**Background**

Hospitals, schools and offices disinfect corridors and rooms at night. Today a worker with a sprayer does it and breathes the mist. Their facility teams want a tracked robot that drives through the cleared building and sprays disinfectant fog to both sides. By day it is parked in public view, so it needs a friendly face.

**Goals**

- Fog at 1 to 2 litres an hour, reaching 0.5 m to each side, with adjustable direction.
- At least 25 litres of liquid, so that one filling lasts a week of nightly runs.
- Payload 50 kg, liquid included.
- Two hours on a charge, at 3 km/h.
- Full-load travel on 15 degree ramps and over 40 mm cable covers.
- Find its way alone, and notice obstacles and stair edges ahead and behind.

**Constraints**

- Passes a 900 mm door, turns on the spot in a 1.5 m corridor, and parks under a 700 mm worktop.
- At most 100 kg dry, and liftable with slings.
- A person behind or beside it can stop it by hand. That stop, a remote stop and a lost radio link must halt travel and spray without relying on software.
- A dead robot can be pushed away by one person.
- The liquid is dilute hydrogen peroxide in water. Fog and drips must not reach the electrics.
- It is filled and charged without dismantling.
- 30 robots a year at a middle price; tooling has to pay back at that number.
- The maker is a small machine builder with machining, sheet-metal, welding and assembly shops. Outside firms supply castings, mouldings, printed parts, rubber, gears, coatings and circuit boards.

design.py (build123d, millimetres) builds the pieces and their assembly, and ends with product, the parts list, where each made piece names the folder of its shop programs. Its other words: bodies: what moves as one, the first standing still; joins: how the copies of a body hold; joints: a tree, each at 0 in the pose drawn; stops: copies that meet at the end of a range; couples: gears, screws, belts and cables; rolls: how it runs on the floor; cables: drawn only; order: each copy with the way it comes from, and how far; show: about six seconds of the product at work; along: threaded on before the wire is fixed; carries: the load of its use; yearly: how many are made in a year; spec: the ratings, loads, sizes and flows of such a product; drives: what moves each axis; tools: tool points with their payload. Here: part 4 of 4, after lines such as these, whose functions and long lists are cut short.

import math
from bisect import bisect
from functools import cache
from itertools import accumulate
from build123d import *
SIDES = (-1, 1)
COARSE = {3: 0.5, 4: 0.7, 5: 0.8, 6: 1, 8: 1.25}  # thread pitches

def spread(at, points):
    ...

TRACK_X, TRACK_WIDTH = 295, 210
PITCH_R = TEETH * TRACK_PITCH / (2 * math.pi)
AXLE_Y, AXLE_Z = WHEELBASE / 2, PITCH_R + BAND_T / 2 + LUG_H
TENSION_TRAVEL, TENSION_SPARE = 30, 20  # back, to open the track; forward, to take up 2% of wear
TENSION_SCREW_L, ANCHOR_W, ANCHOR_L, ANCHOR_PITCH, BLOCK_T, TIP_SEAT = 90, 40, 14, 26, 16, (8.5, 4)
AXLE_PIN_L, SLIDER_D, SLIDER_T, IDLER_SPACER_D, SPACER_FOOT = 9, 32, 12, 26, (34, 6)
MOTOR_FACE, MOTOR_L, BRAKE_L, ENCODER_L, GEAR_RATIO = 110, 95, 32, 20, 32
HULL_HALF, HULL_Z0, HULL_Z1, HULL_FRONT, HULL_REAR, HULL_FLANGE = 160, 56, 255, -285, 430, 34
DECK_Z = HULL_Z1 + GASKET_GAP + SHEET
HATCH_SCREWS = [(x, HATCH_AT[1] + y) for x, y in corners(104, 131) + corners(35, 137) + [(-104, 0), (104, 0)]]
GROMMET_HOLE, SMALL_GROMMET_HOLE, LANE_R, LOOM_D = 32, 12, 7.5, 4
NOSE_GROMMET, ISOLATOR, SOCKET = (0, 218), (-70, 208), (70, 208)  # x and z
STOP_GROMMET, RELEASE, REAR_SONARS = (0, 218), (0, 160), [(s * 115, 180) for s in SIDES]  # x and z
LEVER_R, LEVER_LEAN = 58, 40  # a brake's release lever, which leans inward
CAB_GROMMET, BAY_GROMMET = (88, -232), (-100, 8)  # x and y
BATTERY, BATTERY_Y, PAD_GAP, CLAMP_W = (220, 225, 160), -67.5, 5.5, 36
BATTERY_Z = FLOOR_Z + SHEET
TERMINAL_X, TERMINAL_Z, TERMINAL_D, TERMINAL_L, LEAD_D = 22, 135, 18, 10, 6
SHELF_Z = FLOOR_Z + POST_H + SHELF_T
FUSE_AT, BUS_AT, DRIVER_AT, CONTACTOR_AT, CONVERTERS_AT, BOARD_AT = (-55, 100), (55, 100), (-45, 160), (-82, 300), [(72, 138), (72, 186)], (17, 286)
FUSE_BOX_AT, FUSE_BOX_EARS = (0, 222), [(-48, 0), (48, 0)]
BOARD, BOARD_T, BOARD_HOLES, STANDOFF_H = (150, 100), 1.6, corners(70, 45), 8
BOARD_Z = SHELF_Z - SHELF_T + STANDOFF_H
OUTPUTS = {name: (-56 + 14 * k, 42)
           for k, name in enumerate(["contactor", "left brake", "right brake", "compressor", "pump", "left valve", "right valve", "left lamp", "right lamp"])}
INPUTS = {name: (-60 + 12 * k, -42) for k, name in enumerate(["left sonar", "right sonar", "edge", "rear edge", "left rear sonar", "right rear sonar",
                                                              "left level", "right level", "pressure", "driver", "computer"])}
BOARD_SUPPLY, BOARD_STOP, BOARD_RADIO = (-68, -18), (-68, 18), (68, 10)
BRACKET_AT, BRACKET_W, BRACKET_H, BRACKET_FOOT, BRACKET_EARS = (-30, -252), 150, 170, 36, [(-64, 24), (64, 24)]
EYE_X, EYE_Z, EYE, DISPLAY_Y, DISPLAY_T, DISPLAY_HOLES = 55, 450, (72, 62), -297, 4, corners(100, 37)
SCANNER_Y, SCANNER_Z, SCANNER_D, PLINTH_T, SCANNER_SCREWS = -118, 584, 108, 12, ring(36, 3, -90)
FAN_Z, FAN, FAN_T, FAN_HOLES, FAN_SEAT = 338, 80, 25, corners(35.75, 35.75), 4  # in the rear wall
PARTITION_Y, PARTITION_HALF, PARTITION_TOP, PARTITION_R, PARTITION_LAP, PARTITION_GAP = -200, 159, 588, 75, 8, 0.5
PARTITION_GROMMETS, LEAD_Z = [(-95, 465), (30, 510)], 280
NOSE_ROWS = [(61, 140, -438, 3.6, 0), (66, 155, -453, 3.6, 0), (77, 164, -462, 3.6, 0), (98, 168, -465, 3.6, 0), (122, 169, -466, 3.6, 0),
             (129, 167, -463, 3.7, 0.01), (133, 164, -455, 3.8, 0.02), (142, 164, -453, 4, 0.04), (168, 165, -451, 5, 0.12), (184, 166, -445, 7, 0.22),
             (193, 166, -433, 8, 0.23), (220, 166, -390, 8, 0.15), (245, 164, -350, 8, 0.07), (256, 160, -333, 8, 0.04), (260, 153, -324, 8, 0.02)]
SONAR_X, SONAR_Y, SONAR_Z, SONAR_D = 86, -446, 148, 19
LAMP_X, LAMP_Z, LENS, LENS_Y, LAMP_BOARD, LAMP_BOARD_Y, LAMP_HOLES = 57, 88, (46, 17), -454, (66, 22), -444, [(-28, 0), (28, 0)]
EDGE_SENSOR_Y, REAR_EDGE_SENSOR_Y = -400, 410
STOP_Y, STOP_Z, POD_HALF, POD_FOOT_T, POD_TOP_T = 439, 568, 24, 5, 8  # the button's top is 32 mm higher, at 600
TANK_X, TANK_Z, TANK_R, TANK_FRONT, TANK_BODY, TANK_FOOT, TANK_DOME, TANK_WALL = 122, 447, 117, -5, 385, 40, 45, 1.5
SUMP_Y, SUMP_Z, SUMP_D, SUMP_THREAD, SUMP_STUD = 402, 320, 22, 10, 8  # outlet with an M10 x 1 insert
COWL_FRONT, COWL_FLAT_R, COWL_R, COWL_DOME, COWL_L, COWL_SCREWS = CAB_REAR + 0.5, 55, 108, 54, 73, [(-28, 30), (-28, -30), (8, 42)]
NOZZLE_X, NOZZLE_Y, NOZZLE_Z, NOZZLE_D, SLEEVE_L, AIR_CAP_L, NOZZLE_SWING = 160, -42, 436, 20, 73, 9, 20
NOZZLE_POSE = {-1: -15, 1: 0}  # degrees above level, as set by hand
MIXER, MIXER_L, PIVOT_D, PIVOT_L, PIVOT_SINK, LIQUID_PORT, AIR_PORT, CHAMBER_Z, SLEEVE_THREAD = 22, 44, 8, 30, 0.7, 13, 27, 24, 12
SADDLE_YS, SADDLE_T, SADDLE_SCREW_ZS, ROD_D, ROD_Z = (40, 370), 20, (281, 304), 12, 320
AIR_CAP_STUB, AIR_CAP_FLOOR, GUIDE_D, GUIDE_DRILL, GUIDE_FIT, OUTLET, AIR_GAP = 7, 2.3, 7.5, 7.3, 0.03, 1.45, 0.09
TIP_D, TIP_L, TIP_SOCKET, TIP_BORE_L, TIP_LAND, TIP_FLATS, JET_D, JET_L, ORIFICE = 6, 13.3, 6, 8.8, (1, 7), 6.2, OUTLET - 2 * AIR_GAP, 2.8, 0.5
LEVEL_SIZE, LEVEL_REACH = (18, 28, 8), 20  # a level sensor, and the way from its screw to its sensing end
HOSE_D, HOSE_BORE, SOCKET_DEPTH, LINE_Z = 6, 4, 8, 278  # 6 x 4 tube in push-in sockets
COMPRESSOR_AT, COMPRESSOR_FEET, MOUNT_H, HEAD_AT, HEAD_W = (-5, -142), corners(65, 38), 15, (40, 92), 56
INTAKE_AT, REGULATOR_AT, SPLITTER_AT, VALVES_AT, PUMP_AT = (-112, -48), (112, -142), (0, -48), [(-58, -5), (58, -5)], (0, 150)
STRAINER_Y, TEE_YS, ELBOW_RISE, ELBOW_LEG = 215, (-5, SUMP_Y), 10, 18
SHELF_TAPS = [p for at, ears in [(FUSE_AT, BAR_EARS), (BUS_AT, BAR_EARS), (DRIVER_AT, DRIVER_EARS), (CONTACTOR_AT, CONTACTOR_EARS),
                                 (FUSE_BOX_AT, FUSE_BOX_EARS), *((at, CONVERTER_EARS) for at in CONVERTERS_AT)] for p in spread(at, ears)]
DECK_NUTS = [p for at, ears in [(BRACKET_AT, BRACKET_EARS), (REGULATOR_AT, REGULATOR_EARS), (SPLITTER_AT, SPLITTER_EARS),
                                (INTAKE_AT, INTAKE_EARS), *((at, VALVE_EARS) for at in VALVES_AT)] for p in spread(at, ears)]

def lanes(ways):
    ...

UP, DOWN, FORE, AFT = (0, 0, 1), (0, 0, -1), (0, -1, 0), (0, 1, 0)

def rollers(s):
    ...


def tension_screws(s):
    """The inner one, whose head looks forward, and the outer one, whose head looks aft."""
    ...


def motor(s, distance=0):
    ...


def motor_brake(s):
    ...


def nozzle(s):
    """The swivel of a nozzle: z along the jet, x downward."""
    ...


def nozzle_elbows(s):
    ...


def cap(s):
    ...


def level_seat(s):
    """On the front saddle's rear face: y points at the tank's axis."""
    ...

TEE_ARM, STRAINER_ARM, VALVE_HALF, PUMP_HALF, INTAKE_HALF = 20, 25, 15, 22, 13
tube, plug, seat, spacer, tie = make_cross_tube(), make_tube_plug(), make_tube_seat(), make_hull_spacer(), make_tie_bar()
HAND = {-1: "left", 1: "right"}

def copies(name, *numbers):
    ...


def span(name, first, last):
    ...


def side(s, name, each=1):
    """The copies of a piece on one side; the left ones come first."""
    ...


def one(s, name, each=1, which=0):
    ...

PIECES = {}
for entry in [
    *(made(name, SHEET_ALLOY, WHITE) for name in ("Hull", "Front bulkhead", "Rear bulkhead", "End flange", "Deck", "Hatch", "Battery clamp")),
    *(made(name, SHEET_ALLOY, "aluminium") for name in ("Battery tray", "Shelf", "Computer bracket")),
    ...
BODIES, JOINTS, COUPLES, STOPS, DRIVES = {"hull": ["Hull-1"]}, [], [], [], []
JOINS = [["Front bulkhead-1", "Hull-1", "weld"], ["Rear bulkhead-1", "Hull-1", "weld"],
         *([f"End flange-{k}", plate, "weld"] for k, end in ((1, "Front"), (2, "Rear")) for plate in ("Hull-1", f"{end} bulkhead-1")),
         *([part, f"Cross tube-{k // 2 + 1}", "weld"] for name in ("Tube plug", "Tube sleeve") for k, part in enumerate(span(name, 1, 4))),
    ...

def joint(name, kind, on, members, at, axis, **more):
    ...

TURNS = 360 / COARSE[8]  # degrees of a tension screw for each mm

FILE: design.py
for s, hand in HAND.items():
    drums, screws, sleeves = side(s, "Drum", 4), side(s, "Wheel screw", 8), side(s, "Wheel sleeve", 8)
    jacks = [f"{hand} {which} tension screw" for which in ("inner", "outer")]
    joint(f"{hand} sprocket", "hinge", "hull",
          [*(one(s, n) for n in ("Drive shaft", "Gearbox output", "Coupling disc", "Hub key", "Drive hub", "Sprocket", "Drive spacer", "End washer", "Shaft screw")),
           *side(s, "Coupling", 2), *side(s, "Coupling key", 2), *side(s, "Drive bearing inner", 2), *drums[:2], *screws[:4], *sleeves[:4], one(s, "Clamp ring", 2)],
          (s * TRACK_X, AXLE_Y, AXLE_Z), (1, 0, 0))
    joint(f"{hand} rotor", "hinge", "hull", side(s, "Motor rotor"), motor(s).position, AFT)
    joint(f"{hand} tensioner", "slide", "hull",
          [*(one(s, n) for n in ("Idler axle", "Idler sleeve", "Tension slider", "Lock bolt")), *side(s, "Idler bearing inner", 2), *side(s, "Idler spacer", 2)],
          (s * TRACK_X, -AXLE_Y, AXLE_Z), AFT, range=[0, TENSION_TRAVEL], after=dict.fromkeys(jacks, (TENSION_TRAVEL + 0.5) * TURNS),
          holds_by=[one(s, "Tension slider"), one(s, "Outer plate")])
    joint(f"{hand} idler", "hinge", f"{hand} tensioner",
          [one(s, "Idler hub"), one(s, "Guide disc"), *side(s, "Idler bearing outer", 2), *drums[2:], *screws[4:], *sleeves[4:], one(s, "Clamp ring", 2, 1)],
          (s * TRACK_X, -AXLE_Y, AXLE_Z), (1, 0, 0))
    for k, (on, way, thread_l, seat_name) in enumerate([(f"{hand} tensioner", FORE, SLIDER_D + TIP_SEAT[1], "Tension stop"), ("hull", AFT, ANCHOR_L, "Tension slider")]):
        joint(jacks[k], "screw", on, [one(s, "Tension screw", 2, k)], tension_screws(s)[k].position, way,
              pitch=COARSE[8], range=[0, (TENSION_TRAVEL + 1 + thread_l) * TURNS], comes_out=True)
        STOPS.append({"joint": jacks[k], "at": 0, "between": [one(s, "Tension screw", 2, k), one(s, seat_name)]})
    for k, place in enumerate(rollers(s)):
        name, rings = f"{hand} roller {k + 1}", side(s, "Roller bearing outer", 6)[2 * k:2 * k + 2]
        joint(name, "hinge", "hull", [one(s, "Road roller", 3, k), *rings], place.position, (1, 0, 0))
        COUPLES.append({"follows": name, "drive": f"{hand} sprocket", "between": [one(s, "Road roller", 3, k), drums[1]], "belt": one(s, "Track band", 2, 1)})
        JOINS += [[bearing, one(s, "Road roller", 3, k), "press"] for bearing in rings]
    joint(f"{hand} nozzle", "hinge", "hull",
          [*(one(s, n) for n in ("Nozzle body", "Nozzle lance", "Nozzle tip", "Nozzle sleeve", "Air cap")), *side(s, "Sleeve O-ring", 2), *side(s, "Elbow", 2)],
          nozzle(s).position, (0, -s, 0), range=[-NOZZLE_SWING - NOZZLE_POSE[s], NOZZLE_SWING - NOZZLE_POSE[s]], holds_by=[one(s, "Disc spring stack"), one(s, "Nozzle body")])
    COUPLES += [{"follows": f"{hand} rotor", "drive": f"{hand} sprocket", "ratio": s * GEAR_RATIO, "between": [one(s, "Motor rotor"), one(s, "Gearbox output")],
                 "unit": True},
                {"follows": f"{hand} idler", "drive": f"{hand} sprocket", "between": [one(s, "Guide disc"), one(s, "Sprocket")], "belt": one(s, "Track chain")}]
    STOPS += [{"joint": f"{hand} tensioner", "at": TENSION_TRAVEL, "between": [one(s, "Idler axle"), one(s, "Outer plate")]},
              {"joint": f"{hand} tensioner", "at": 0, "between": [one(s, "Guide disc"), one(s, "Track chain")]}]
    DRIVES.append({"joint": f"{hand} sprocket", "by": [one(s, "Motor stator"), one(s, "Motor rotor")], "rated": 30, "peak": 60, "speed": 560, "brake": True})
    JOINS += [[one(s, "Lip seal"), one(s, "Inner housing"), "press"], [one(s, "Housing dowel"), one(s, "Inner housing"), "press"],
              [one(s, "Shaft circlip"), one(s, "Drive shaft"), "snap"], [one(s, "Bore circlip"), one(s, "Inner housing"), "snap"],
              *([bearing, one(s, "Drive shaft"), "press"] for bearing in side(s, "Drive bearing inner", 2)),
              *([bearing, one(s, "Idler hub"), "press"] for bearing in side(s, "Idler bearing outer", 2)),
              [one(s, "Battery pad"), one(s, "Battery clamp"), "glue"], [one(s, "Pivot insert"), f"{hand.title()} cowl-1", "press"],
              *([one(s, "Nozzle lance"), one(s, end), "braze"] for end in ("Nozzle body", "Nozzle tip")),
              [one(s, "Valve hose"), one(s, "Liquid valve"), "press"], [one(s, "Valve hose"), "Tee-1", "press"],
              *([strap, held, "tie"] for strap in side(s, "Tank strap", 2) for held in (one(s, "Tank"), one(s, "Strap rod")))]
joint("scanner", "hinge", "hull", ["Scanner head-1"], (0, SCANNER_Y, SCANNER_Z), UP)
DRIVES.append({"joint": "scanner", "by": ["Scanner base-1", "Scanner head-1"], "rated": 0.02, "peak": 0.04, "speed": 3600, "brake": False})


def put(names, way=UP, travel=30):
    return {"put": [names] if isinstance(names, str) else list(names), "from": list(way), "travel": travel}


def brought(names, *moves):
    return {"put": list(names), "path": [list(move) for move in moves]}


def laid_in(names, how):
    return {"put": [names] if isinstance(names, str) else list(names), "in_place": how}


def group(name, *steps):
    return {"group": name, "steps": list(steps)}


def bearing(s, name, each, which):
    return [one(s, f"{name} bearing {r}", each, which) for r in ("inner", "outer")]


def track_steps(s):
    """One side, from the hull's wall out to its track."""
    hand, outside, inside, key_side = HAND[s], (s, 0, 0), (-s, 0, 0), (0, 0, -s)
    drums, wheel_screws, axle_screws, spacers = side(s, "Drum", 4), side(s, "Wheel screw", 8), side(s, "Axle screw", 6), side(s, "Roller spacer", 6)

    def wheel(k, disc):
        return [put(drums[2 * k], outside, 170), put(one(s, disc), outside, 110), put(drums[2 * k + 1], outside, 90),
                put(side(s, "Wheel sleeve", 8)[4 * k:4 * k + 4], outside, 100), put(one(s, "Clamp ring", 2, k), outside, 80), put(wheel_screws[4 * k:4 * k + 4], outside, 110)]

    anchor_screws, tie_washers, tie_screws = (side(s, name, 4) for name in ("Anchor screw", "Tie washer", "Tie screw"))
    return [
        group(f"{hand} inner housing", put(one(s, "Inner housing")), put(one(s, "Housing dowel"), inside)),
        put(f"@{hand} inner housing", outside, 40),
        group(f"{hand} inner plate", put(one(s, "Inner plate")), put(one(s, "Tension stop"), inside), put(anchor_screws[:2], outside),
              put(side(s, "Roller axle", 3), outside), put(axle_screws[::2], inside),
              put(side(s, "Tie bar", 2), outside), put(tie_washers[::2], inside), put(tie_screws[::2], inside), put(side(s, "Hull spacer", 2), inside),
              put(one(s, "Idler axle"), inside, 190), put(one(s, "Tension screw", 2), FORE, 80)),
        put(f"@{hand} inner plate", outside, 220), put(side(s, "Spacer washer", 2), outside), put(side(s, "Spacer screw", 2), outside, 80),
        group(f"{hand} drive", put([one(s, n) for n in ("Gearbox", "Gearbox output", "Motor stator", "Motor rotor", "Motor brake", "Motor encoder")]),
              put(one(s, "Coupling key", 2), key_side), put(one(s, "Bell housing"), outside, 50), put(side(s, "Gearbox screw", 4), outside, 60)),
        brought([f"@{hand} drive"], (-s * 35, 0, 0), (0, -12, 0), (0, 0, 220)), put(side(s, "Housing screw", 4), outside, 80),
        put([*side(s, "Coupling", 2), one(s, "Coupling disc")], outside, 110),
        # Both bearings are pressed on at the bench, with the shaft's other end on the anvil. The shaft then slides in with its bare hub;
        # behind the hub, angled pliers set the bore's circlip and a forked drift presses the lip seal flush. The wheel goes on over the outer bearing.
        group(f"{hand} shaft", put(one(s, "Drive shaft")), put(bearing(s, "Drive", 2, 0), inside, 70), put(one(s, "Shaft circlip"), inside, 50),
              put(one(s, "Bore circlip"), outside, 180), put(one(s, "Lip seal"), outside, 180), put(one(s, "Hub key"), key_side),
              put(one(s, "Drive hub"), outside, 170), put(one(s, "Drive spacer"), outside, 60), put(bearing(s, "Drive", 2, 1), outside),
              put(one(s, "End washer"), outside), put(one(s, "Shaft screw"), outside), put(one(s, "Coupling key", 2, 1), key_side)),
        put(f"@{hand} shaft", outside, 80), *wheel(0, "Sprocket"), put(one(s, "Outer housing"), outside),
        put(spacers[::2], outside, 170),
        *(step for k in range(3) for step in (
            group(f"{hand} road roller {k + 1}", put(one(s, "Road roller", 3, k)),
                  put(bearing(s, "Roller", 6, 2 * k), inside), put(bearing(s, "Roller", 6, 2 * k + 1), outside)),
            put(f"@{hand} road roller {k + 1}", outside, 160))),
        put(spacers[1::2], outside),
        put(one(s, "Idler spacer", 2), outside, 180),
        group(f"{hand} idler wheel", put(one(s, "Idler hub")), put(bearing(s, "Idler", 2, 0), inside), put(one(s, "Idler sleeve"), outside, 80),
              put(bearing(s, "Idler", 2, 1), outside), *wheel(1, "Guide disc")),
        put(f"@{hand} idler wheel", outside, 170), put(one(s, "Idler spacer", 2, 1), outside, 60),
        group(f"{hand} outer plate", put(one(s, "Outer plate")), put(one(s, "Tension anchor"), outside), put(anchor_screws[2:], inside),
              put(one(s, "Tension screw", 2, 1), AFT, 50)),
        put(f"@{hand} outer plate", outside), put(tie_washers[1::2], outside), put(tie_screws[1::2] + axle_screws[1::2] + side(s, "Plate screw", 2), outside),
        put(one(s, "Bearing cap"), outside), put(side(s, "Cap screw", 4), outside),
        put(one(s, "Tension slider"), outside, 40), put(one(s, "Lock bolt"), outside, 40),
        laid_in([*side(s, "Track band", 2), one(s, "Track chain"), one(s, "Track pin")], "wound"),  # open, with the idler run back; the pin closes it
    ]


def nozzle_steps(s):
    hand, jet, down = HAND[s], nozzle(s).z_axis.direction, nozzle(s).x_axis.direction
    return [put(f"{hand.title()} cowl-1", AFT), put(one(s, "Pivot insert"), AFT, 80), put(side(s, "Shell screw", 3), AFT, 90),
            group(f"{hand} nozzle body", put(one(s, "Nozzle body")), put(one(s, "Nozzle lance"), jet, 40), put(one(s, "Nozzle tip"), jet),
                  put(one(s, "Elbow", 2), down), put(one(s, "Elbow", 2, 1), -down)),
            brought([f"@{hand} nozzle body"], jet * -72, (0, 70, 0)),
            put(one(s, "Disc spring stack"), AFT, 50), put(one(s, "Pivot washer"), AFT, 50), put(one(s, "Pivot screw"), AFT, 80),
            put(one(s, "Sleeve O-ring", 2), jet, 100), put(one(s, "Nozzle sleeve"), jet, 110),
            put(one(s, "Sleeve O-ring", 2, 1), jet), put(one(s, "Air cap"), jet)]


def tank_steps(s):
    hand = HAND[s]
    return [group(f"{hand} tank", put(one(s, "Tank")), put(one(s, "Sump elbow"), DOWN), put([one(s, "Tank cap"), one(s, "Cap seal")], cap(s).z_axis.direction)),
            brought([f"@{hand} tank"], (0, 10, 0), (0, 0, 260)), laid_in(side(s, "Tank strap", 2), "tied"), laid_in(f"{hand.title()} tank hose-1", "threaded")]


ORDER = [
    put("Hull-1"), put("Front bulkhead-1", FORE), put("Rear bulkhead-1", AFT), put(span("End flange", 1, 2)),
    *(brought(side(s, "Large clinch nut", 2), (-s * 50, 0, 0), (0, 0, 120)) for s in SIDES),
    *(brought(span("Clinch nut", first, last), (0, 0, -10), (x, y, 0), (0, 0, 40))
      for first, last, x, y in ((1, 4, 40, -4), (5, 8, -40, -4), (9, 10, 0, 40), (11, 12, 0, -40))),
    brought(span("Clinch nut", 33, 34), (0, 0, 10), (0, 40, 0), (0, 0, 220)), put("Battery tray-1", UP, 220), put(span("Tube seat", 1, 4), UP, 220),
    *(step for k in (1, 2) for step in (group(f"cross member {k}", put(f"Cross tube-{k}"), put(f"Tube plug-{2 * k - 1}", (-1, 0, 0)), put(f"Tube plug-{2 * k}", (1, 0, 0)),
                                              put(span("Tube sleeve", 2 * k - 1, 2 * k), UP, 40)),
                                        put(f"@cross member {k}", (1, 0, 0), 560))),
    put(span("Tube bolt", 1, 4), DOWN, 80), put(span("Tube nut", 1, 4), UP, 160),
    *track_steps(-1), *track_steps(1),
    put("Grommet-1", FORE), put(["Small grommet-1", *span("Sonar", 3, 4)], AFT), put("Edge sensor-2", DOWN),
    group("battery", put("Battery-1"), put(span("Terminal boot", 1, 2), AFT)), put("@battery", UP, 210),
    *(step for k in (1, 2) for step in (group(f"battery clamp {k}", put(f"Battery clamp-{k}"), put(f"Battery pad-{k}", DOWN)), put(f"@battery clamp {k}", UP, 160))),
    put(span("Clamp nut", 1, 4), UP, 150), put(span("Shelf post", 1, 4), UP, 210), put(span("Post screw", 1, 4), DOWN),
    put(["Isolator knob-1", "Charge socket-1", "Release knob-1"], AFT), brought(["Isolator switch-1", "Socket terminals-1", "Release splitter-1"], (0, -40, 0), (0, 0, 130)),
    group("shelf", put("Shelf-1"), put(span("Board standoff", 1, 4), DOWN),
          put(["Main fuse-1", "Minus bar-1", "Motor driver-1", "Contactor-1", "Fuse and relay box-1", "Converter 12 V-1", "Converter 5 V-1", "Controller board-1"]),
          put(span("Shelf screw", 1, len(SHELF_TAPS)) + span("Board screw", 1, 4), UP, 60)),
    put("@shelf", UP, 110), put(span("Post screw", 5, 8), UP, 100),
    put("Deck gasket-1"), put(span("Gasket spacer", 1, 12)),
    group("deck", put("Deck-1"), put(span("Clinch nut", 13, 15), (1, 0, 0), 10), put(span("Clinch nut", 16, 18), (-1, 0, 0), 10),
          put(span("Clinch nut", 19, 32) + span("Small clinch nut", 1, 12), DOWN), put(span("Clinch nut", 35, 38), FORE), put(["Grommet-2", "Cab grommet-1"])),
    put("@deck"), put(span("Deck screw", 1, 10), UP, 80),
    group("nose", put("Nose-1"), put(span("Small insert", 1, 4), AFT, 200), put(span("Lamp board", 1, 2), AFT, 200),
          put(span("Board screw", 5, 8), AFT, 200), put(span("Lamp lens", 1, 2) + span("Sonar", 1, 2), FORE), put("Edge sensor-1", DOWN)),
    put("@nose", FORE, 220), put(span("Upper nose screw", 1, 2)), put(span("Lower nose screw", 1, 2), DOWN),
    put("Hatch gasket-1"), put(span("Gasket spacer", 13, 22)),
    group("hatch", put("Hatch-1"), put(span("Small clinch nut", 13, 14), DOWN), put("Pump-1"), put(span("Fitting screw", 13, 14), UP, 60)),
    put("@hatch", UP, 80), put(span("Hatch screw", 1, len(HATCH_SCREWS)), UP, 80),
    group("computer", put("Computer bracket-1"), put(["Computer-1", "Radio-1", "Inertial sensor-1"], AFT), put(span("Module screw", 1, 8), FORE)),
    put(["@computer"]), put(span("Vibration mount", 1, 4)),
    put(["Compressor-1", "Intake filter-1", "Air regulator-1", "Air splitter-1", *span("Liquid valve", 1, 2)], UP, 80),
    put(span("Mount screw", 1, 4) + span("Fitting screw", 1, len(DECK_NUTS)), UP, 200),
    group("cradle", put("Saddle-1"), put(span("Level sensor", 1, 2), AFT), put(span("Saddle screw", 9, 10), AFT), put(span("Strap rod", 1, 2), AFT),
          put(copies("Rod washer", 1, 3), FORE), put(copies("Rod screw", 1, 3), FORE, 40),
          put("Saddle-2", AFT), put(copies("Rod washer", 2, 4), AFT), put(copies("Rod screw", 2, 4), AFT, 40)),
    put("@cradle", UP, 80), put(span("Saddle screw", 1, 4), (-1, 0, 0)), put(span("Saddle screw", 5, 8), (1, 0, 0)),
    group("stop", put("Stop pod-1"), put("Stop button-1"), brought(["Stop contacts-1"], (0, 0, -25), (0, -60, 0))),
    put("@stop", AFT), put(span("Pod screw", 1, 4), AFT, 50),
    put([*span("Tee", 1, 2), "Strainer-1"], UP, 80),
    laid_in([*span("Valve hose", 1, 2), *(f"{name} hose-1" for name in ("Pump", "Strainer", "Suction", "Intake", "Compressor", "Air"))], "threaded"),
    group("cab", put("Cab-1"), put(span("Shell insert", 1, 6), AFT),
          group("face", put("Face mask-1"), put(span("Small insert", 5, 8), AFT), put(["Eye display-1", *span("Eye LED matrix", 1, 2)], AFT),
                put(span("Module screw", 9, 12), AFT), put("Window-1", FORE, 80)),
          brought(["@face"], (0, 45, 0), (0, 0, -320)),
          group("partition", put("Cab partition-1"), put(span("Small grommet", 2, 3), AFT)), brought(["@partition"], (0, 5, 0), (0, 0, -340)),
          put(["Scanner base-1", "Scanner head-1"]), put(span("Scanner screw", 1, 3), DOWN, 330),
          brought(["Cab fan-1"], (0, -10, 0), (0, 0, -130)), put(span("Fan screw", 1, 4), AFT, 50), put(span("Fan nut", 1, 4), FORE, 20),
          *nozzle_steps(-1), *nozzle_steps(1)),
    put("@cab", UP, 200), put(span("Cab screw", 1, 3), (-1, 0, 0)), put(span("Cab screw", 4, 6), (1, 0, 0)),
    *tank_steps(-1), *tank_steps(1),
]


def cable(d, finish, *points, end="hull"):
    """A lead through these corners, rounded to over three diameters; it ends on the body named."""
    points, through = [Vector(p) for p in points], []
    legs = [b - a for a, b in zip(points, points[1:])]
    through.append(["hull", list(points[0]), list(legs[0].normalized())])
    for k, (corner, a, b) in enumerate(zip(points[1:], legs, legs[1:])):
        room = min(a.length * (0.95 if k == 0 else 0.49), b.length * (0.95 if k == len(legs) - 2 else 0.49))
        run = min(3.6 * d * math.tan(math.radians(a.get_angle(b)) / 2) + 2, room)
        through += [["hull", list(corner + leg.normalized() * way * run), list(leg.normalized())] for leg, way in ((a, -1), (b, 1))]
    return {"d": d, "finish": finish, "through": [*through, [end, list(points[-1]), list(legs[-1].normalized())]]}


def rising(at, z):
    """From a terminal straight up to height z."""
    return [at, (*at[:2], z)]


def falling(at, z):
    return rising(at, z)[::-1]


def plug(at):
    return (BOARD_AT[0] + at[0], BOARD_AT[1] + at[1], BOARD_Z + BOARD_T)


def through_deck(grommet, lane, z):
    """Up through one hole of a deck grommet, to height z."""
    x, y = spread(grommet, lanes(6 if grommet == CAB_GROMMET else 5))[lane]
    return [(x, y, LOOM_Z), (x, y, z)]


def under_partition(lane):
    """Up through the cab's grommet, and aft through a slot in the foot of the partition."""
    points = through_deck(CAB_GROMMET, lane, LEAD_Z)
    return [*points, (points[0][0], PARTITION_Y + 18, LEAD_Z)]


def through_nose(lane):
    x, z = spread(NOSE_GROMMET, lanes(5))[lane]
    return [(x, 70, LOOM_Z), (x, -200, LOOM_Z), (x, -245, z), (x, -330, z)]


def on_box(x):
    """A terminal of the fuse and relay box."""
    return (FUSE_BOX_AT[0] + x, FUSE_BOX_AT[1], STUD_Z)


def nozzle_hose(s, which, finish, *start):
    elbow = nozzle_elbows(s)[which]
    mouth, lead = ((elbow * Pos(ELBOW_LEG + run, 0, ELBOW_RISE)).position for run in (0, 62 + 14 * which))
    return cable(HOSE_D, finish, *start, lead, mouth, end=f"{HAND[s]} nozzle")


RED, DARK, GREY = "red rubber", "black rubber", "grey rubber"
STUD_Z, LOOM_Z, PANEL_Y = SHELF_Z + 30, 238, HULL_REAR - 44
RELEASE_IN, RELEASE_OUT = ((RELEASE[0], PANEL_Y + y, RELEASE[1] + 17) for y in (7, 17))  # terminals of the brake release's switch
COMPUTER_SIDE, COMPUTER_LEFT = BRACKET_AT[0] + 55, BRACKET_AT[0] - 55
DISPLAY_BACK, FAN_Y = DISPLAY_Y + DISPLAY_T, COWL_FRONT - FAN_SEAT - FAN_T / 2
DRIVER_FRONT, DRIVER_REAR, POST_Y, POST_TOP = DRIVER_AT[1] - 36, DRIVER_AT[1] + 36, BATTERY_Y + (BATTERY[1] + TERMINAL_L) / 2, BATTERY_Z + TERMINAL_Z + TERMINAL_D / 2
Y_12V, Y_5V, CONTACTOR_Y, MODULE_Y = CONVERTERS_AT[0][1], CONVERTERS_AT[1][1], CONTACTOR_AT[1], BRACKET_AT[1] + 7

# Supply rails
#   25.6 V (29.2 on charge), 60 A: battery, main fuse, isolator (10 mm2); the minus returns over the minus bar.
#     The charge socket joins behind the main fuse, through a 15 A fuse; both converters and the controller behind the isolator, through 7.5 A.
#   25.6 V switched, 45 A: contactor to the motor driver (10 mm2), and through 7.5 A and the relay to the compressor (5 A, 0.75 mm2).
#   25.6 V safe, 3 A: controller's fuse, then the brake release's switch, the stop button and the radio's stop relay in series; it feeds the coils of contactor and relay,
#     both brakes, the pump and both valves. The button, the remote stop or a lost link drops the contactor, closes the brakes and shuts
#     the valves, whatever the software does; the second channel tells the controller, which then waits for a reset.
#     Without any power, the knob in the rear bulkhead opens both brakes through Bowden cables, and the robot can be pushed.
#     While the knob is out, its switch holds both channels open, so the robot can't drive without its brakes.
#   12 V, 3 A: converter to the eye display and the cab fan.  5 V, 6 A: converter to the computer, which feeds scanner, radio and inertial sensor.
#   5 V, 1 A: the controller's own regulator, for its processor and sensors.
# Each motor (18 A rated, 36 A peak, 3 x 2.5 mm2) and its encoder go to the motor driver, which the controller commands.
# Each brake, valve and lamp, the pump, the relay and the contactor have a MOSFET output and a keyed plug on the controller;
# four sonars, two edge sensors, level sensors and pressure switch have an input there. Grey cables are sheathed, with two or more cores.
# Those to the cab and the nose hang in loops, so that a shell can be drawn off far enough to unplug them.
CABLES = [
    cable(LEAD_D, RED, *rising((-TERMINAL_X, POST_Y, POST_TOP), 231), *falling((-40, 100, STUD_Z), 231)),  # battery to fuse
    cable(LEAD_D, DARK, *rising((TERMINAL_X, POST_Y, POST_TOP), 231), *falling((39, 100, STUD_Z), 231)),  # battery to minus bar
    cable(LEAD_D, RED, *rising((-70, 100, STUD_Z), 228), (-70, 325, 228), (-70, 360, 214), (-70, PANEL_Y, 214)),  # fuse to isolator
    cable(LEAD_D, RED, (-78, PANEL_Y, 202), (-78, 366, 202), (-82, 340, 211), (-82, CONTACTOR_Y + 16, 211)),  # isolator to contactor
    cable(LEAD_D, RED, (-82, CONTACTOR_Y - 16, 211), (-82, 258, 211), (-82, 226, 199), (-82, DRIVER_REAR + 6, 199)),  # contactor to driver
    cable(LEAD_D, DARK, *rising((55, 100, STUD_Z), 227), *falling((-35, DRIVER_FRONT, STUD_Z), 227)),  # minus bar to driver
    cable(4, RED, *rising((-73, 100, STUD_Z), 220), *falling(on_box(-32), 220)),  # main fuse to the charge fuse
    cable(4, RED, *rising((-82, CONTACTOR_Y - 11, SHELF_Z + 42), 232), *falling(on_box(-12), 232)),  # contactor to the compressor's fuse
    cable(4, RED, (-61, PANEL_Y, 204), (-61, 362, 204), (-48, 330, 220), *falling(on_box(-2), 220)),  # isolator to the converters' fuse
    cable(3, RED, *rising(on_box(28), 216), *falling((54, Y_5V + 6, STUD_Z), 216)),  # on to the converters
    cable(3, RED, *rising((54, Y_5V + 3, STUD_Z), 216), *falling((54, Y_12V + 6, STUD_Z), 216)),
    cable(3, DARK, *rising((69, 101, STUD_Z), 216), *falling((54, Y_12V - 7, STUD_Z), 216)),  # minus bar to converters and box
    cable(3, DARK, *rising((57, Y_12V - 4, STUD_Z), 220), *falling((57, Y_5V - 6, STUD_Z), 220)),
    cable(3, DARK, *rising((57, Y_5V - 3, STUD_Z), 224), *falling(on_box(36), 224)),
    cable(3, RED, (64, PANEL_Y, 212), (64, 366, 212), (110, 330, 227), (110, FUSE_BOX_AT[1], 227), *falling(on_box(-22), 227)),  # charge socket
    cable(3, DARK, (76, PANEL_Y, 204), (76, 370, 204), (115, 335, 216), (115, 100, 216), *falling((73, 100, STUD_Z), 216)),
    cable(4, GREY, *rising((51, Y_5V - 2, STUD_Z), 220), *falling(plug(BOARD_SUPPLY), 220)),  # controller's supply
    cable(4, GREY, *rising(plug(OUTPUTS["contactor"]), 204), *falling((-63, CONTACTOR_Y - 21, SHELF_Z + 12), 204)),  # contactor's coil
    cable(4, GREY, *rising(plug(OUTPUTS["compressor"]), 222), *falling(on_box(8), 222)),  # relay's coil
    cable(4, GREY, *rising(plug(INPUTS["driver"]), 222), *falling((-20, DRIVER_REAR, STUD_Z), 222)),  # commands to the driver
    cable(LOOM_D, GREY, *rising(plug(BOARD_STOP), LOOM_Z), *falling(RELEASE_IN, LOOM_Z)),  # both stop channels to the brake release's switch

    cable(LOOM_D, GREY, *rising(RELEASE_OUT, STOP_GROMMET[1]), (0, 449, STOP_GROMMET[1]), (0, 449, 350),
          *falling((0, STOP_Y, STOP_Z - 44), 385)),  # on to the stop button
    cable(LOOM_D, GREY, *rising(plug(BOARD_RADIO), LOOM_Z), *through_deck(CAB_GROMMET, 0, 455), *falling((-68, MODULE_Y, 420), 455)),  # the radio's stop relay
    cable(LOOM_D, GREY, *rising(plug(OUTPUTS["pump"]), LOOM_Z), *through_deck(BAY_GROMMET, 0, 290), (-76, 44, 290), (-45, 100, 286), (-45, 130, 286)),  # pump
    cable(LOOM_D, GREY, *rising((90, Y_5V, STUD_Z), LOOM_Z), *through_deck(CAB_GROMMET, 2, 310), (COMPUTER_SIDE, -236, 310)),  # 5 V to the computer
    cable(LOOM_D, GREY, *rising(plug(INPUTS["computer"]), LOOM_Z), *through_deck(CAB_GROMMET, 3, 335), (COMPUTER_SIDE, -240, 335)),  # serial link
    cable(LOOM_D, GREY, *rising((90, Y_12V, STUD_Z), LOOM_Z), *through_deck(CAB_GROMMET, 4, 520), (125, -218, 520), (125, -218, 435),
          (100, -262, 435), (100, DISPLAY_BACK, 435)),  # 12 V to the display
    cable(4, GREY, (-95, DISPLAY_BACK, 465), (-95, -175, 465), (-75, FAN_Y, 440), (-75, FAN_Y, FAN_Z), (-FAN / 2, FAN_Y, FAN_Z)),  # on to the fan
    cable(LOOM_D, GREY, *rising(on_box(18), LOOM_Z), *under_partition(1), (81.5, PARTITION_Y + 18, 395), *falling((-50, -157, DECK_Z + MOUNT_H + 59), 395)),  # compressor
    cable(LOOM_D, GREY, *rising(plug(INPUTS["pressure"]), LOOM_Z), *under_partition(5), (134, PARTITION_Y + 18, 286), (134, -154, 286)),  # pressure switch
    cable(4, GREY, (COMPUTER_SIDE, -230, 365), (50, -230, 365), (50, -212, 282), (-30, -212, 282), (-30, -212, 400), (30, -224, 470), (30, -224, 510),
          (30, -175, 510), *falling((0, SCANNER_Y, SCANNER_Z), 510)),  # scanner; its loop hangs in front of the partition, which lifts with the cab
    cable(4, GREY, (COMPUTER_SIDE, -244, 355), (66, -244, 355), (66, -244, 525), (72, -212, 525), (72, -212, 465), (72, DISPLAY_BACK, 465)),  # the display's data
    cable(4, GREY, (COMPUTER_LEFT, MODULE_Y, 368), (-112, MODULE_Y, 368), (-112, MODULE_Y, 405), (-90, MODULE_Y, 405)),  # radio
    cable(4, GREY, (COMPUTER_SIDE, MODULE_Y, 368), (54, MODULE_Y, 368), (54, MODULE_Y, 405), (30, MODULE_Y, 405)),  # inertial sensor
    cable(LOOM_D, GREY, *rising(plug(INPUTS["rear edge"]), LOOM_Z), (34, REAR_EDGE_SENSOR_Y, LOOM_Z), (34, REAR_EDGE_SENSOR_Y, 125),
          *falling((0, REAR_EDGE_SENSOR_Y, HULL_Z0 + 20), 100)),
    cable(LOOM_D, GREY, *rising(plug(INPUTS["edge"]), LOOM_Z), *through_nose(0), (0, -330, 100), (0, -365, 100), (0, -365, 160),
          *falling((0, EDGE_SENSOR_Y, NOSE_ROWS[0][0] + 20), 160)),
    cable(LOOM_D, GREY, *rising(plug(OUTPUTS["left valve"]), LOOM_Z), *through_deck(BAY_GROMMET, 2, 304), (-70, 2, 304)),
    cable(LOOM_D, GREY, *rising(plug(OUTPUTS["right valve"]), LOOM_Z), *through_deck(BAY_GROMMET, 3, 310), (-70, 20, 310), (0, 20, 310), (22, 0, 305), (46, 0, 305)),
]
for s, hand in HAND.items():
    right, lever = s > 0, (motor_brake(s) * Pos(LEVER_R, 0)).position
    level_end = (level_seat(s) * Pos(0, LEVEL_REACH - LEVEL_SIZE[1], LEVEL_SIZE[2] / 2)).position
    sonar_x, sonar_z = REAR_SONARS[right]
    CABLES += [
        cable(8, "#e07818 rubber", (s * 112, 184, AXLE_Z + 14), (s * 112, 184, 136), (s * 135, 170, 172), (s * 138, 150, 234),
              *falling((-42 + s * 40, DRIVER_FRONT, STUD_Z), 234)),  # motor
        cable(4, GREY, *rising((s * 62, 108, AXLE_Z + 22), 159), (s * 92, 126, 159), (s * 128, 126, 159), (s * 128, 126, 220),
              *falling((-45 + s * 46, DRIVER_REAR, STUD_Z), 220)),  # encoder
        cable(4, GREY, *rising((s * 62, 135, AXLE_Z + 38), 163), (s * 147, 135, 163), (s * 147, 135, 212), (s * 147, 320, 212), (s * 100, 372, 232),
              *falling(plug(OUTPUTS[f"{hand} brake"]), 232)),
        cable(LOOM_D, GREY, *rising(plug(INPUTS[f"{hand} level"]), LOOM_Z), *through_deck(BAY_GROMMET, 1 + 3 * right, 283 + 3 * right),
              *([(-40, 60, 286), (-20, 88, 286)] if right else [(-86, 30, 283), (-92, 88, 286)]),
              (level_end.X, 88, 286), (level_end.X, level_end.Y, 286), level_end),
        cable(LOOM_D, GREY, *rising(plug(INPUTS[f"{hand} sonar"]), LOOM_Z), *through_nose(1 + 3 * right), (s * 40, -330, 85), (s * SONAR_X, -385, 85),
              (s * SONAR_X, -385, SONAR_Z), (s * SONAR_X, SONAR_Y + 20, SONAR_Z)),
        cable(LOOM_D, GREY, *rising(plug(OUTPUTS[f"{hand} lamp"]), LOOM_Z), *through_nose(2 + right), (s * 130, -330, 150), (s * 130, -390, 110),
              (s * LAMP_X, -405, LAMP_Z), (s * LAMP_X, LAMP_BOARD_Y + BOARD_T, LAMP_Z)),
        cable(LOOM_D, GREY, *rising(plug(INPUTS[f"{hand} rear sonar"]), LOOM_Z), (sonar_x, 390, LOOM_Z), (sonar_x, 390, sonar_z), (sonar_x, HULL_REAR - 20, sonar_z)),
        cable(5, DARK, (s * 7, PANEL_Y, RELEASE[1]), (s * 7, 330, RELEASE[1]), (lever.X, 220, lever.Z), lever),  # Bowden cable of the brake's hand release
        nozzle_hose(s, 0, "#e6eef2 plastic", (s * (VALVES_AT[1][0] + VALVE_HALF), TEE_YS[0], LINE_Z), (s * 99, TEE_YS[0], LINE_Z), (s * 99, -28, 325), (s * 97, -30, 365)),
        nozzle_hose(s, 1, "#3f7fd8 plastic", (s * 8, SPLITTER_AT[1], DECK_Z + 32), (s * 8, SPLITTER_AT[1], 318), (s * 82, -31, 322), (s * 80, -31, 385)),
    ]

RUN = 500
RUN_TURN = math.degrees(RUN / PITCH_R)
product = {
    "name": "Tracked disinfection robot",
    "yearly": 30,
    "pieces": PIECES,
    "bodies": BODIES,
    "joins": JOINS,
    "joints": JOINTS,
    "couples": COUPLES,
    "stops": STOPS,
    "drives": DRIVES,
    "cables": CABLES,
    "order": ORDER,
    "rolls": {"along": list(FORE), "wheels": []},
    "tools": [{"on": "Deck-1", "at": [0, sum(SADDLE_YS) / 2, TANK_Z], "payload_kg": 50}],
    "carries": [{"on": ["Saddle-1", "Saddle-2"], "newtons": 490}],
    "show": [{"light": True, "move": {"left nozzle": 15, "right nozzle": 15, "scanner": 360}, "seconds": 1},
             {"move": {"roll": RUN, "left sprocket": RUN_TURN, "right sprocket": RUN_TURN, "scanner": 1260}, "seconds": 2.5, "steady": True},
             {"move": {"left nozzle": 33, "right nozzle": -18, "scanner": 1620}, "seconds": 1},
             {"move": {"roll": 0, "left sprocket": 0, "right sprocket": 0, "left nozzle": 0, "right nozzle": 0, "scanner": 2520}, "seconds": 2.5}],
    "spec": {
        "size": [800, None, None],
        "grams": 78000,
        "volts": 24, "watts": 380, "run_hours": 2,
        "flows": [  # tank to valve and filter to splitter, then from the flexing hoses through a nozzle
            {"of": "water", "bar": 4, "in": [TANK_X, SUMP_Y, SUMP_Z + SUMP_STUD - 1],
             "out": [VALVES_AT[1][0] + VALVE_HALF - 2, TEE_YS[0], LINE_Z], "bore": 2},
            {"of": "air", "bar": 2, "in": [INTAKE_AT[0], INTAKE_AT[1] + INTAKE_HALF - 2, LINE_Z], "out": [8, SPLITTER_AT[1], DECK_Z + 30], "bore": 2},
            *({"of": medium, "bar": 2, "in": list((port * Pos(ELBOW_LEG - 2, 0, ELBOW_RISE)).position),
               "out": list((nozzle(1) * Pos(x, 0, MIXER_L + SLEEVE_L + AIR_CAP_L - 0.5)).position), "bore": bore}
              for medium, port, x, bore in zip(("water", "air"), nozzle_elbows(1), (0, (OUTLET + JET_D) / 4), (ORIFICE, (OUTLET - JET_D) / 2)))],
        "loads": [{"joint": f"{hand} sprocket", "newton_metres": 60} for hand in HAND.values()],
    },
}
